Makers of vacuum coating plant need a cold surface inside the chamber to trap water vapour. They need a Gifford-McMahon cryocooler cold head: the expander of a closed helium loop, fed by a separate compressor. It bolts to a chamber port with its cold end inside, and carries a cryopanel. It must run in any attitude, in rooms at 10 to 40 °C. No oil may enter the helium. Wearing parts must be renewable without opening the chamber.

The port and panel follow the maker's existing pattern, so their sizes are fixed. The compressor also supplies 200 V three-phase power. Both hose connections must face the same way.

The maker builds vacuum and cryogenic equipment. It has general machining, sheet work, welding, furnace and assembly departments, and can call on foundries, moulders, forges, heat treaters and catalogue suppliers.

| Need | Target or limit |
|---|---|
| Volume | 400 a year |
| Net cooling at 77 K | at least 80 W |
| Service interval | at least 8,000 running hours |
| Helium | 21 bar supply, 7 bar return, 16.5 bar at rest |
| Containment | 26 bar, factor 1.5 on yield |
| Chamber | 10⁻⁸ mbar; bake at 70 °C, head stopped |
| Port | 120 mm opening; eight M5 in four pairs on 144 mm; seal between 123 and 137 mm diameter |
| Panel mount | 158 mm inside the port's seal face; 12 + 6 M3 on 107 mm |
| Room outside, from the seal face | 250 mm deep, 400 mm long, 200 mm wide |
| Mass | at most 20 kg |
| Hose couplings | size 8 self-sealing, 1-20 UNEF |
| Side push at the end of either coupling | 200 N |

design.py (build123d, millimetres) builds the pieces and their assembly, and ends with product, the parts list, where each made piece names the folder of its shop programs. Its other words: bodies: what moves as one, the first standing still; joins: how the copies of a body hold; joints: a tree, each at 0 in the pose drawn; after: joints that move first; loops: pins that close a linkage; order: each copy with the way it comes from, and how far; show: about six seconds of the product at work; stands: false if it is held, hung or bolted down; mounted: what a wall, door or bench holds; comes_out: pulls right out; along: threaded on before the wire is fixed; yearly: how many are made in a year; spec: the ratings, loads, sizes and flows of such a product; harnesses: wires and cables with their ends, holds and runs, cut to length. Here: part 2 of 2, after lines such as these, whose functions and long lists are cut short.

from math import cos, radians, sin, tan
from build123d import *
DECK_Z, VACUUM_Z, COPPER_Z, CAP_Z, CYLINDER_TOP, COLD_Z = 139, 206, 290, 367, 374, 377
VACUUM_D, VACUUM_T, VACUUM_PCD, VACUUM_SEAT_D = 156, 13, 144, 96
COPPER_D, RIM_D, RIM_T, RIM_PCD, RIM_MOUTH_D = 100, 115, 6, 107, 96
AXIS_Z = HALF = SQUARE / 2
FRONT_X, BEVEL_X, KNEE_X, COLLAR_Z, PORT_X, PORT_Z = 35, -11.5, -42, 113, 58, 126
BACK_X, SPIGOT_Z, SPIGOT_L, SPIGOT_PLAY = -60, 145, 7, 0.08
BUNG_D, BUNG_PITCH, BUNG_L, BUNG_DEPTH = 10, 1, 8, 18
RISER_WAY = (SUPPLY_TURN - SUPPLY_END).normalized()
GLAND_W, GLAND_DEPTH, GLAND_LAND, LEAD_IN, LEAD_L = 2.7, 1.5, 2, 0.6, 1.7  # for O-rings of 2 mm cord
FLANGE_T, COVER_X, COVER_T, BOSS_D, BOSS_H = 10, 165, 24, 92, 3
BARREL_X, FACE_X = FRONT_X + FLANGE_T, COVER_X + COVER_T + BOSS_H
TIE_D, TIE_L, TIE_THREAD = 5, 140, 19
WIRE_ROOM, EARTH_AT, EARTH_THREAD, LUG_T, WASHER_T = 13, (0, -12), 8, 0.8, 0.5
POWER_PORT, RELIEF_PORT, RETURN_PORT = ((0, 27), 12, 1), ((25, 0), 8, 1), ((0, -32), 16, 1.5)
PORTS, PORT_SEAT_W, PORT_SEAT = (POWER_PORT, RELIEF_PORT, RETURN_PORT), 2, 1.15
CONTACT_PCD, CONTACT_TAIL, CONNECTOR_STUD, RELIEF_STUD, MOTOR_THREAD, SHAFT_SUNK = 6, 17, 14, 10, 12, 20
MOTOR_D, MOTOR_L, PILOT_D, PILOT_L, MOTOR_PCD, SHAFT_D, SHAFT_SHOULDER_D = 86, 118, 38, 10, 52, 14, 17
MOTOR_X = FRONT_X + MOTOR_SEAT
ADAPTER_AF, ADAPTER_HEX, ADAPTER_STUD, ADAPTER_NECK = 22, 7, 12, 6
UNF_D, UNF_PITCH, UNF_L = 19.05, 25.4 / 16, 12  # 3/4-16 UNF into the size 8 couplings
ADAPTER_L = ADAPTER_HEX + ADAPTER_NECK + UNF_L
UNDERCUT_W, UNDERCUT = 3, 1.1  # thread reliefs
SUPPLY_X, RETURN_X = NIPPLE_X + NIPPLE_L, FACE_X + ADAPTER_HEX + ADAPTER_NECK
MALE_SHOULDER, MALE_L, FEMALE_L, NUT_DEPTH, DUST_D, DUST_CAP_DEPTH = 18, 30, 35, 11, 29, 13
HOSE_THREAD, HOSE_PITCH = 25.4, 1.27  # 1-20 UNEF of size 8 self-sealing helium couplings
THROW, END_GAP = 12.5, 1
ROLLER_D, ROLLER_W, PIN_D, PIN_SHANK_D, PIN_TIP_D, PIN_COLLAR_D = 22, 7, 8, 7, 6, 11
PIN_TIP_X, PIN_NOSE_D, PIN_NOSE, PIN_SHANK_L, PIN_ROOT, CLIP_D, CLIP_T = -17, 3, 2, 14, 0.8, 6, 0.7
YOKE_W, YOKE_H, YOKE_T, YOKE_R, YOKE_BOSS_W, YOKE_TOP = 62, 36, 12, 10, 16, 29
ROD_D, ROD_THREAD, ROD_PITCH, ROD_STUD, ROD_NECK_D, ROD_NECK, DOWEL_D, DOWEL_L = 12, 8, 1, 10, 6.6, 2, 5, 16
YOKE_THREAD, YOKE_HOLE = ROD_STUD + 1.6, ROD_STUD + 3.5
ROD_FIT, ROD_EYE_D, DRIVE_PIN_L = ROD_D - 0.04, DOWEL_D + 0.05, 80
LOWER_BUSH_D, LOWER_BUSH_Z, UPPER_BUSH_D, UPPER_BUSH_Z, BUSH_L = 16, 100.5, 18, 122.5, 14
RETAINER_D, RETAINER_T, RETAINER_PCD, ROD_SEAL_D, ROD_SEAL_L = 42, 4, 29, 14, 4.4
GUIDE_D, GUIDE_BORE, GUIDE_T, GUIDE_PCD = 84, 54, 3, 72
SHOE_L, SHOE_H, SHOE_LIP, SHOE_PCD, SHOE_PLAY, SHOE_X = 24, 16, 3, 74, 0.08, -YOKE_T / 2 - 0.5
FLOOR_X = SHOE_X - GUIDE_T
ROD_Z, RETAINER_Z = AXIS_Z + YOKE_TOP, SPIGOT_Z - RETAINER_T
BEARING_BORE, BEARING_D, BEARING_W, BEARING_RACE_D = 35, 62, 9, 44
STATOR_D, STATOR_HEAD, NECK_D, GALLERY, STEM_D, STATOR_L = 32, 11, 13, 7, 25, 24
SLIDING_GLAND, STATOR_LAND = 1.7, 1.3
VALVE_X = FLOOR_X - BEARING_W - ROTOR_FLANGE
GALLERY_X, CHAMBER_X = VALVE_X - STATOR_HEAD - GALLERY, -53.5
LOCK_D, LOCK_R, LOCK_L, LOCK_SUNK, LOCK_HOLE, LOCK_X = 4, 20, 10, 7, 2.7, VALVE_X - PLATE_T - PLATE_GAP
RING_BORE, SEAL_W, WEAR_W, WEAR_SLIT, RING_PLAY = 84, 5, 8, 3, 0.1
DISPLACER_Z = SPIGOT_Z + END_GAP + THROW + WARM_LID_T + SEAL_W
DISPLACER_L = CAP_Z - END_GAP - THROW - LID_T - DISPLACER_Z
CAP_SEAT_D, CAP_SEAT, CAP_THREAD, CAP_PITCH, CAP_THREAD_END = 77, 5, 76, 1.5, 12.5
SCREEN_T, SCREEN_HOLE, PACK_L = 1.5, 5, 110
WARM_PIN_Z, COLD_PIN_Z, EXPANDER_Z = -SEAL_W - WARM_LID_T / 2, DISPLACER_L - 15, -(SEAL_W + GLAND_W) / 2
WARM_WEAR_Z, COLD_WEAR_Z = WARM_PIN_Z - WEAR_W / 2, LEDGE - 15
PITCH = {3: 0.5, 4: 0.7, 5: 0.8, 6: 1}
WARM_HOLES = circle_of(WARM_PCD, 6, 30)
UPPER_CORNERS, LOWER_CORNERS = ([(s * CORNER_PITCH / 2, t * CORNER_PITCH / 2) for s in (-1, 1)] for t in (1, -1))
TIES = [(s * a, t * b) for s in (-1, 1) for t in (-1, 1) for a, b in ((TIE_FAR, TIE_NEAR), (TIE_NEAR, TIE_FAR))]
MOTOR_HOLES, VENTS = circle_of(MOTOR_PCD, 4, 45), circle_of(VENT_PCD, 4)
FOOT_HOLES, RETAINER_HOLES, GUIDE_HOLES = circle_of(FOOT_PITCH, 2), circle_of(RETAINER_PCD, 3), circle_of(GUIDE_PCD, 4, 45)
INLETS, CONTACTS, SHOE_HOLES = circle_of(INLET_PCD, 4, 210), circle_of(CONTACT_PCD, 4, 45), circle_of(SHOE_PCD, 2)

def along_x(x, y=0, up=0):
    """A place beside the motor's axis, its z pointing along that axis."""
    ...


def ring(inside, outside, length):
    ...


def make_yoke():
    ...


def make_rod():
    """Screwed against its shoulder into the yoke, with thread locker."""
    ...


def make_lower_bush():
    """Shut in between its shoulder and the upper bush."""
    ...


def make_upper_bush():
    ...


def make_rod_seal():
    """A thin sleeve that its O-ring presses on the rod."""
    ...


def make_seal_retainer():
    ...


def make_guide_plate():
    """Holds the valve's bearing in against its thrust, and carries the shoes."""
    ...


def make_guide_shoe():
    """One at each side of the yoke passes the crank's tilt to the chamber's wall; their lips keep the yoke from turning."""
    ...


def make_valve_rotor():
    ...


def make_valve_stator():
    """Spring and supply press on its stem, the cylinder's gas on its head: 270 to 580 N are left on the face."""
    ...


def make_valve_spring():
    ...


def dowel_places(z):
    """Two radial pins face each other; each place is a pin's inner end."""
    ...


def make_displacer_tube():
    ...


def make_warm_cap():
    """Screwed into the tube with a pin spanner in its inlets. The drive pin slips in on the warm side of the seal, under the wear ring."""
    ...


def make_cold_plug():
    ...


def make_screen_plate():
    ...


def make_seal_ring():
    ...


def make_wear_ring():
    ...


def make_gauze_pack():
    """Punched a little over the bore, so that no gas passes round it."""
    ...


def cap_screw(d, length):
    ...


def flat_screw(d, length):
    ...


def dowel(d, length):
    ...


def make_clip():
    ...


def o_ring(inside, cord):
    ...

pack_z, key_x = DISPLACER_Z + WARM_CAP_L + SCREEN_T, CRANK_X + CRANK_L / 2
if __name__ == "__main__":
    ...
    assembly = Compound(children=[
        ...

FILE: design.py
        along_x(-ROLLER_W / 2, THROW) * ring(PIN_D, 12.5, ROLLER_W),  # Roller inner ring-1
        along_x(-ROLLER_W / 2, THROW) * ring(12.6, ROLLER_D, ROLLER_W),  # Roller outer ring-1
        along_x(-ROLLER_W / 2 - CLIP_T, THROW) * make_clip(),  # Clip-1
        along_x(0) * make_yoke(),  # Yoke-1
        Pos(0, 0, ROD_Z) * make_rod(),  # Rod-1
        Pos(0, 0, LOWER_BUSH_Z) * make_lower_bush(),  # Lower bush-1
        Pos(0, 0, UPPER_BUSH_Z) * make_upper_bush(),  # Upper bush-1
        Pos(0, 0, UPPER_BUSH_Z + BUSH_L) * make_rod_seal(),  # Rod seal-1
        Pos(0, 0, UPPER_BUSH_Z + BUSH_L + 1.5) * o_ring(ROD_SEAL_D, 2.5),  # Rod O-ring-1
        Pos(0, 0, RETAINER_Z) * make_seal_retainer(),  # Seal retainer-1
        *[Pos(x, y, SPIGOT_Z) * flat_screw(4, 10) for x, y in RETAINER_HOLES],  # Retainer screw
        along_x(FLOOR_X) * make_guide_plate(),  # Guide plate-1
        *[along_x(FLOOR_X + GUIDE_T, *at) * flat_screw(3, 10) for at in GUIDE_HOLES],  # Guide screw
        *[along_x(SHOE_X) * Rot(0, 0, a) * make_guide_shoe() for a in (0, 180)],  # Guide shoe
        *[along_x(SHOE_X + SHOE_H, *at) * cap_screw(4, 25) for at in SHOE_HOLES],  # Shoe screw
        along_x(FLOOR_X - BEARING_W) * ring(BEARING_BORE, BEARING_RACE_D, BEARING_W),  # Valve bearing inner ring-1
        along_x(FLOOR_X - BEARING_W) * ring(BEARING_RACE_D + 0.1, BEARING_D, BEARING_W),  # Valve bearing outer ring-1
        along_x(VALVE_X) * make_valve_rotor(),  # Valve rotor-1
        along_x(VALVE_X) * make_valve_stator(),  # Valve stator-1
        along_x(VALVE_X - STATOR_HEAD + STATOR_LAND + GLAND_W / 2) * o_ring(28.5, 2),  # Stator O-ring-1
        along_x(VALVE_X - STATOR_L + STATOR_LAND + GLAND_W / 2) * o_ring(21.5, 2),  # Stem O-ring-1
        along_x(CHAMBER_X) * make_valve_spring(),  # Valve spring-1
        along_x(LOCK_X - LOCK_SUNK, 0, -LOCK_R) * dowel(LOCK_D, LOCK_L),  # Stator pin-1
        Pos(0, 0, DISPLACER_Z) * make_displacer_tube(),  # Displacer tube-1
        Pos(0, 0, DISPLACER_Z) * make_warm_cap(),  # Warm cap-1
        Pos(0, 0, DISPLACER_Z + DISPLACER_L) * make_cold_plug(),  # Cold plug-1
        *[Pos(0, 0, z) * make_screen_plate() for z in (pack_z + PACK_L, pack_z - SCREEN_T)],  # Screen plate
        Pos(0, 0, pack_z) * make_gauze_pack(),  # Gauze pack-1
        *[at * dowel(DOWEL_D, DOWEL_L) for at in dowel_places(DISPLACER_Z + COLD_PIN_Z)],  # Cap pin
        Pos(-DRIVE_PIN_L / 2, 0, DISPLACER_Z + WARM_PIN_Z) * Rot(0, 90, 0) * dowel(DOWEL_D, DRIVE_PIN_L),  # Drive pin-1
        Pos(0, 0, DISPLACER_Z - SEAL_W) * make_seal_ring(),  # Seal ring-1
        Pos(0, 0, DISPLACER_Z - SEAL_W / 2) * o_ring(81, 2),  # Expander O-ring-1
        Pos(0, 0, DISPLACER_Z + GLAND_LAND + GLAND_W / 2) * o_ring(74, 2),  # Cap O-ring-1
        *[Pos(0, 0, DISPLACER_Z + z) * Rot(0, 0, 45) * make_wear_ring() for z in (WARM_WEAR_Z, COLD_WEAR_Z)],  # Wear ring
    ])


def made(name, material, finish, **more):
    return {name: {"folder": name.lower().replace(" ", "_"), "material": material, "finish": finish, **more}}


def thread(male, d, pitch, z0, z1, at=(0, 0)):
    return {"male": male, "d": d, "pitch": pitch, "from": [*at, z0], "to": [*at, z1]}


def copies(name, count):
    return [f"{name}-{i + 1}" for i in range(count)]


def put(names, way, travel):
    return {"put": [names] if isinstance(names, str) else names, "from": way, "travel": travel}


ABOVE, BELOW, RIGHT, LEFT, NEAR, FAR = [0, 0, 1], [0, 0, -1], [1, 0, 0], [-1, 0, 0], [0, -1, 0], [0, 1, 0]
STAINLESS, HARD, ALUMINIUM, BRIGHT = "stainless steel 304L", "stainless steel 440C", "aluminium 6061-T6", "stainless steel"
AGED = "stainless steel 17-4PH"  # the supply tube stands free, and is aged after brazing to bear a hand and a hose
MOTOR = "low-speed synchronous motor 200 V three-phase 72 rpm 9 Nm 120 W, 86 x 118, keyed shaft 14, dry-lubricated bearings"  # stroke 4.6, valve 2.4 and guides 0.5 Nm
VALVE_BEARING = "ball bearing 16007, 35 x 62 x 9, dry-lubricated"  # no grease may reach the helium
ROLLER_BEARING = "ball bearing 608, 8 x 22 x 7, dry-lubricated"
COLD_SPACE, UNSCREWED = [0, 0, CAP_Z - THROW / 2], 10 * 360
SUPPLY_MOUTH, RETURN_MOUTH = [SUPPLY_X + 20, 0, PORT_Z], [RETURN_X + 20, 0, AXIS_Z + RETURN_PORT[0][1]]
PINS = {str(i + 1): [FACE_X - CONTACT_TAIL, y, AXIS_Z + POWER_PORT[0][1] + z] for i, (y, z) in enumerate(CONTACTS)}

product = {
    "name": "Gifford-McMahon cryocooler cold head",
    "yearly": 400,
    "pieces": {
        **made("Crankcase", ALUMINIUM, "aluminium"),
        **made("Cylinder", STAINLESS, BRIGHT),
        **made("Warm flange", STAINLESS, BRIGHT),
        **made("Vacuum flange", STAINLESS, BRIGHT),
        **made("End cap", STAINLESS, BRIGHT),
        **made("Cold station", "copper OFHC", "copper"),
        **made("Motor flange", ALUMINIUM, "aluminium"),
        **made("Motor barrel", ALUMINIUM, "aluminium"),
        **made("End cover", ALUMINIUM, "aluminium", threads=[thread(False, d, pitch, WIRE_ROOM, COVER_T + BOSS_H - PORT_SEAT, at) for at, d, pitch in PORTS]
               + [thread(False, TIE_D, PITCH[TIE_D], 0, COVER_T, at) for at in TIES]),
        **made("Tie bolt", "stainless steel 304", BRIGHT, threads=[thread(True, TIE_D, PITCH[TIE_D], -TIE_L, TIE_THREAD - TIE_L)]),  # cold worked to A2-70
        **made("Tube foot", AGED, BRIGHT),
        **made("Supply tube", AGED, BRIGHT),
        **made("Supply nipple", STAINLESS, BRIGHT),
        **made("Return adapter", STAINLESS, BRIGHT, threads=[thread(True, *RETURN_PORT[1:], -ADAPTER_STUD, -UNDERCUT_W),
                                                             thread(True, UNF_D, UNF_PITCH, ADAPTER_L - UNF_L, ADAPTER_L)]),
        **made("Crank", "stainless steel 303", BRIGHT),
        **made("Crank pin", HARD, BRIGHT),
        **made("Yoke", HARD, BRIGHT, threads=[{"male": False, "d": ROD_THREAD, "pitch": ROD_PITCH, "from": [0, YOKE_TOP, 0], "to": [0, YOKE_TOP - YOKE_THREAD, 0]}]),
        **made("Rod", HARD, BRIGHT, threads=[thread(True, ROD_THREAD, ROD_PITCH, -ROD_STUD, -ROD_NECK)]),
        **made("Lower bush", "PEEK", "black plastic"),  # all PEEK is a filled bearing grade
        **made("Upper bush", "PEEK", "black plastic"),
        **made("Rod seal", "PTFE", "dark grey plastic"),  # all PTFE is a filled seal grade
        **made("Seal retainer", ALUMINIUM, "aluminium"),
        **made("Guide plate", STAINLESS, BRIGHT),
        **made("Guide shoe", "PEEK", "black plastic"),
        **made("Valve rotor", "PEEK", "black plastic"),
        **made("Valve stator", HARD, BRIGHT),
        **made("Valve spring", "stainless steel 304", BRIGHT),
        **made("Displacer tube", "phenolic laminate", "#9a6a38 plastic", threads=[thread(False, CAP_THREAD, CAP_PITCH, CAP_SEAT, CAP_THREAD_END)]),
        **made("Warm cap", ALUMINIUM, "aluminium", threads=[thread(True, CAP_THREAD, CAP_PITCH, GLAND_LAND + GLAND_W, CAP_THREAD_END)]),
        **made("Cold plug", "phenolic laminate", "#9a6a38 plastic"),
        **made("Screen plate", STAINLESS, BRIGHT),
        **made("Seal ring", "PTFE", "#d9a441 plastic", flexible=True),
        **made("Wear ring", "PTFE", "#6b3a2a plastic", flexible=True),
        "Gauze pack": {"bought": "pack of 200 mesh phosphor bronze gauze discs, 74 x 110", "material": "phosphor bronze", "finish": "bronze", "grams": 1400},
        "Motor": {"bought": MOTOR, "finish": "blackened steel", "grams": 3800, "threads": [thread(False, 5, PITCH[5], 0, MOTOR_THREAD, at) for at in MOTOR_HOLES]},
        "Motor shaft": {"bought": MOTOR, "finish": "steel", "grams": 80},
        "Key": {"bought": "parallel key DIN 6885 A 5 x 5 x 16", "finish": "steel", "grams": 3},
        "Connector": {"bought": "hermetic circular connector, 4 pins, 250 V 5 A, M12x1", "finish": BRIGHT, "grams": 25, "threads": [thread(True, *POWER_PORT[1:], 0, -CONNECTOR_STUD)]},
        "Relief valve": {"bought": "helium relief valve 26 bar with knob to open it by hand, M8x1", "finish": BRIGHT, "grams": 36, "threads": [thread(True, *RELIEF_PORT[1:], 0, -RELIEF_STUD)]},
        "Supply coupling": {"bought": "self-sealing helium coupling size 8, male half", "finish": BRIGHT, "grams": 100,
                            "threads": [thread(False, UNF_D, UNF_PITCH, 0, UNF_L), thread(True, HOSE_THREAD, HOSE_PITCH, MALE_SHOULDER, MALE_L)]},
        "Return coupling": {"bought": "self-sealing helium coupling size 8, female half", "finish": BRIGHT, "grams": 110,
                            "threads": [thread(False, UNF_D, UNF_PITCH, 0, UNF_L), thread(False, HOSE_THREAD, HOSE_PITCH, FEMALE_L - NUT_DEPTH, FEMALE_L)]},
        "Dust cap": {"bought": "dust cap for a size 8 coupling", "finish": "aluminium", "grams": 9, "threads": [thread(False, HOSE_THREAD, HOSE_PITCH, 0, DUST_CAP_DEPTH)]},
        "Dust plug": {"bought": "dust plug for a size 8 coupling", "finish": "aluminium", "grams": 24, "threads": [thread(True, HOSE_THREAD, HOSE_PITCH, 0, -NUT_DEPTH)]},
        "Passage plug": {"bought": "taper pipe plug DIN 906 M10x1", "finish": BRIGHT, "grams": 3, "threads": [thread(True, BUNG_D, BUNG_PITCH, 0, -BUNG_L)]},
        "Earth lock washer": {"bought": "serrated lock washer DIN 6798 A 4.3", "finish": BRIGHT},
        "Roller inner ring": {"bought": ROLLER_BEARING, "finish": "steel", "grams": 4},
        "Roller outer ring": {"bought": ROLLER_BEARING, "finish": "steel", "grams": 8},
        "Valve bearing inner ring": {"bought": VALVE_BEARING, "finish": "steel", "grams": 40},
        "Valve bearing outer ring": {"bought": VALVE_BEARING, "finish": "steel", "grams": 70},
        **{name: {"bought": size, "finish": BRIGHT} for name, size in {  # headed screws are A4-80
            "Cylinder screw": "ISO4762 M6x20", "Motor screw": "ISO4762 M5x16", "Foot screw": "ISO4762 M5x16",
            "Upper housing screw": "ISO4762 M6x25", "Lower housing screw": "ISO10642 M6x25", "Retainer screw": "ISO10642 M4x10",
            "Guide screw": "ISO10642 M3x10", "Set screw": "ISO4026 M5x10", "Clip": "DIN6799 6", "Earth screw": "ISO4762 M4x8",
            "Shoe screw": "ISO4762 M4x25", "Stator pin": "ISO2338 4x10", "Cap pin": "ISO2338 5x16", "Drive pin": "ISO2338 5x80"}.items()},
        **{f"{name} O-ring": {"bought": f"ORING {size}", "material": "rubber NBR"} for name, size in {
            "Cylinder": "92x2.5", "Crankcase": "97x2", "Barrel": "93x2", "Connector": "12x1.5", "Relief": "8x1.5", "Adapter": "16x1.5",
            "Coupling": "12x2", "Foot": "13x2", "Rod": "14x2.5", "Stator": "28.5x2", "Stem": "21.5x2", "Expander": "81x2", "Cap": "74x2"}.items()},
    },
    "bodies": {
        "frame": ["Crankcase-1"],
        "crank": ["Motor shaft-1", "Crank-1", "Key-1", "Set screw-1", "Crank pin-1", "Roller inner ring-1", "Clip-1"],
        "valve": ["Valve rotor-1", "Valve bearing inner ring-1"],
        "roller": ["Roller outer ring-1"],
        "dust cap": ["Dust cap-1"],
        "dust plug": ["Dust plug-1"],
        "displacer": ["Yoke-1", "Rod-1", "Drive pin-1", "Warm cap-1", "Displacer tube-1", "Cold plug-1", "Gauze pack-1", "Seal ring-1", "Expander O-ring-1",
                      "Cap O-ring-1", *copies("Screen plate", 2), *copies("Cap pin", 2), *copies("Wear ring", 2)],
    },
    "joins": [
        *[[name, "Cylinder-1", "weld"] for name in ("Warm flange-1", "Vacuum flange-1")],  # TIG from above, away from the seal faces
        ["End cap-1", "Cylinder-1", "weld"],  # orbital TIG butt weld, fused right through and dressed flush
        *[["Cold station-1", name, "braze"] for name in ("Cylinder-1", "End cap-1")],  # in vacuum; the copper bridges the weld
        ["Tube foot-1", "Supply tube-1", "braze"], ["Supply nipple-1", "Supply tube-1", "braze"],  # in vacuum
        *[[name, "Crankcase-1", "press"] for name in ("Lower bush-1", "Upper bush-1")],
        ["Stator pin-1", "Crankcase-1", "press"],  # m6 in H7 is a light drive fit, and the stator shuts the pin in
        ["Crank pin-1", "Crank-1", "press"], ["Roller inner ring-1", "Crank pin-1", "press"], ["Valve bearing inner ring-1", "Valve rotor-1", "press"],
        ["Gauze pack-1", "Displacer tube-1", "press"],
        *[[name, "Cold plug-1", "glue"] for name in ("Displacer tube-1", *copies("Cap pin", 2))],  # cryogenic epoxy
        ["Rod-1", "Yoke-1", "glue"], ["Set screw-1", "Crank-1", "glue"], *[[name, "Motor-1", "glue"] for name in copies("Motor screw", 4)],  # thread locker
        *[[name, "Crankcase-1", "glue"] for name in ("Passage plug-1", *copies("Guide screw", 4), *copies("Shoe screw", 2), *copies("Retainer screw", 3))],  # thread locker
        ["Warm cap-1", "Displacer tube-1", "glue"],  # weak thread locker, undone for service
    ],
    "joints": [
        {"name": "crank", "type": "hinge", "on": "frame", "moves": "crank", "at": [MOTOR_X, 0, AXIS_Z], "axis": RIGHT},
        {"name": "valve", "type": "hinge", "on": "frame", "moves": "valve", "at": [FLOOR_X - BEARING_W / 2, 0, AXIS_Z], "axis": RIGHT},
        {"name": "roller", "type": "hinge", "on": "crank", "moves": "roller", "at": [0, THROW, AXIS_Z], "axis": RIGHT},
        {"name": "stroke", "type": "slide", "on": "frame", "moves": "displacer", "at": [0, 0, UPPER_BUSH_Z], "axis": ABOVE, "range": [-THROW, THROW]},
        *[{"name": name, "type": "screw", "on": "frame", "moves": name, "at": at, "axis": RIGHT, "pitch": HOSE_PITCH, "range": [0, UNSCREWED], "comes_out": True}
          for name, at in (("dust cap", SUPPLY_MOUTH), ("dust plug", RETURN_MOUTH))],
    ],
    "loops": [{"type": "slot", "between": ["displacer", "roller"], "at": [0, THROW, AXIS_Z], "axis": RIGHT, "along": FAR},
              {"type": "slot", "between": ["valve", "crank"], "at": [PIN_TIP_X + 2, THROW, AXIS_Z], "axis": RIGHT, "along": FAR}],
    "harnesses": [{  # the compressor feeds the motor, and holds its switch and fuses
        "name": "Motor leads", "after": "Motor barrel-1",
        "ends": {"motor": {"on": "Motor-1", "by": "lead", "at": [MOTOR_X + MOTOR_L, -10, AXIS_Z - 15], "out": RIGHT, "row": FAR, "pitch": 1.5},
                 "pins": {"on": "Connector-1", "by": "solder", "at": [FACE_X - CONTACT_TAIL, 0, AXIS_Z + POWER_PORT[0][1]], "out": LEFT, "pins": PINS},
                 "earth": {"on": "Earth screw-1", "by": "ring M4", "at": [COVER_X + WIRE_ROOM - WASHER_T, EARTH_AT[0], AXIS_Z + EARTH_AT[1]], "out": FAR, "row": LEFT}},
        "runs": [["motor", 95, [COVER_X + 3, -28, AXIS_Z - 2], [COVER_X, -22, AXIS_Z + 22], "pins"], ["pins", 70, [COVER_X + 2, 26, AXIS_Z + 12], "earth"]],
        "wires": [[net, f"motor.{i + 1}", f"pins.{i + 1}", f"AWG22 {colour} PTFE", amps]
                  for i, (net, colour, amps) in enumerate([("U", "brown", 0.6), ("V", "black", 0.6), ("W", "grey", 0.6), ("PE", "green-yellow", 0)])]
                 + [["PE", "pins.4", "earth.1", "AWG22 green-yellow PTFE"]],
    }],
    "order": [
        {"group": "cylinder", "steps": [
            {"put": ["Cylinder-1"]}, put("Warm flange-1", ABOVE, 230), put("Vacuum flange-1", ABOVE, 180), put("End cap-1", ABOVE, 20), put("Cold station-1", ABOVE, 100)]},
        {"group": "supply line", "steps": [{"put": ["Supply tube-1"]}, put("Tube foot-1", LEFT, 20), put("Supply nipple-1", RIGHT, 20)]},
        {"group": "stator", "steps": [{"put": ["Valve stator-1"]}, put("Stator O-ring-1", LEFT, 20), put("Stem O-ring-1", LEFT, 10), put("Valve spring-1", LEFT, 10)]},
        {"group": "rod seal", "steps": [{"put": ["Rod seal-1"]}, put("Rod O-ring-1", ABOVE, 10)]},
        {"group": "rotor", "steps": [{"put": ["Valve rotor-1"]}, put(["Valve bearing inner ring-1", "Valve bearing outer ring-1"], RIGHT, 15)]},
        {"group": "cover", "steps": [
            {"put": ["End cover-1"]}, put("Barrel O-ring-2", LEFT, 10), put(["Connector O-ring-1", "Relief O-ring-1", "Adapter O-ring-1"], RIGHT, 10),
            put("Return adapter-1", RIGHT, 20), put("Relief valve-1", RIGHT, 20), put("Connector-1", RIGHT, 25),
            put("Earth lock washer-1", LEFT, 35), put("Earth screw-1", LEFT, 35)]},
        {"group": "crank", "steps": [
            {"put": ["Crank-1"]}, put("Crank pin-1", LEFT, 20), put(["Roller inner ring-1", "Roller outer ring-1"], LEFT, 25), put("Clip-1", NEAR, 15)]},
        {"group": "drive", "steps": [
            {"put": ["Motor flange-1"]}, put("Barrel O-ring-1", RIGHT, 10), put("Crankcase O-ring-1", LEFT, 10),
            put(["Motor-1", "Motor shaft-1"], RIGHT, 60), put(copies("Motor screw", 4), LEFT, 40),
            put("Key-1", NEAR, 10), put("@crank", LEFT, 30), put("Set screw-1", NEAR, 20),
            put("Motor barrel-1", RIGHT, 120), put("@cover", RIGHT, 20), put(copies("Tie bolt", 8), LEFT, 150)]},
        {"group": "warm cap", "steps": [{"put": ["Warm cap-1"]}, put(["Expander O-ring-1", "Cap O-ring-1"], ABOVE, 30), put("Seal ring-1", ABOVE, 30)]},
        {"group": "displacer", "steps": [
            {"put": ["Displacer tube-1"]}, put("Cold plug-1", ABOVE, 55), put("Screen plate-1", BELOW, 145), put("Gauze pack-1", BELOW, 145),
            put("Screen plate-2", BELOW, 35), put("@warm cap", BELOW, 35), put("Cap pin-1", NEAR, 25), put("Cap pin-2", FAR, 25),
            put("Wear ring-2", ABOVE, 80)]},
        {"put": ["Crankcase-1"]}, put("Passage plug-1", list(RISER_WAY), 20), put("Lower bush-1", ABOVE, 55), put("Upper bush-1", ABOVE, 30),
        put("Stator pin-1", RIGHT, 100), put("@stator", RIGHT, 100), put("@rotor", RIGHT, 80),
        put("Guide plate-1", RIGHT, 60), put(copies("Guide screw", 4), RIGHT, 60), put("Yoke-1", RIGHT, 60),
        put("@rod seal", ABOVE, 20), put("Seal retainer-1", ABOVE, 20), put(copies("Retainer screw", 3), ABOVE, 20), put("Rod-1", ABOVE, 90),
        put(copies("Guide shoe", 2), RIGHT, 60), put(copies("Shoe screw", 2), RIGHT, 60),
        put("@drive", RIGHT, 100), put(copies("Upper housing screw", 2), RIGHT, 200),
        *[{"put": [name], "path": [[30, 0, 0], [0, y, 0]]} for name, (y, _) in zip(copies("Lower housing screw", 2), LOWER_CORNERS)],
        put("Relief O-ring-2", FAR, 10), put("Relief valve-2", FAR, 20), put("Foot O-ring-1", RIGHT, 10), put("@supply line", RIGHT, 20), put(copies("Foot screw", 2), RIGHT, 25),
        put(copies("Coupling O-ring", 2), RIGHT, 10), put(["Supply coupling-1", "Return coupling-1"], RIGHT, 25),
        put("Cylinder O-ring-1", ABOVE, 50), put("@displacer", ABOVE, 30), put("Drive pin-1", LEFT, 90), put("Wear ring-1", ABOVE, 205),
        put("@cylinder", ABOVE, 230),
        *[{"put": [name], "path": [[0, 0, 25], [x, y, 0]]} for name, (x, y) in zip(copies("Cylinder screw", 6), WARM_HOLES)],
        put(["Dust cap-1", "Dust plug-1"], RIGHT, 20),
    ],
    "show": [{"move": {"dust cap": UNSCREWED, "dust plug": UNSCREWED}, "seconds": 1.5}, {"move": {"crank": 2160}, "seconds": 5, "steady": True}],
    "stands": False,
    "mounted": ["Vacuum flange-1"],
    "spec": {
        "mates": [["Vacuum flange-1", f"PCD {VACUUM_PCD}"], ["Cold station-1", f"PCD {RIM_PCD}"], ["Supply coupling-1", "1-20 UNEF"], ["Return coupling-1", "1-20 UNEF"]],
        "vacuum": ["Cylinder-1", "Vacuum flange-1", "End cap-1", "Cold station-1"], "mbar": 1e-8, "bake_c": 70, "range_c": [-243, 40],
        "meets": ["He"], "bar": 21, "rpm": 72, "volts": 200, "watts": 120, "grams": 17000,
        "loads": [{"in": "Cylinder-1", "bar": 26}, {"in": "Motor barrel-1", "bar": 26}, {"in": "Supply tube-1", "bar": 26}, {"joint": "crank", "newton_metres": 9}],
        "work": [{"drive": "crank", "by": "motor", "out": "stroke", "travel": 2 * THROW, "newtons": 370, "rated": 9000}],
        "flows": [
            {"of": "helium", "bar": 21, "in": SUPPLY_MOUTH, "out": COLD_SPACE, "open": {"crank": 180}, "shut": {"crank": 0}},
            {"of": "helium", "bar": 7, "in": COLD_SPACE, "out": RETURN_MOUTH, "open": {"crank": 0}, "shut": {"crank": 180}},
        ],
    },
}
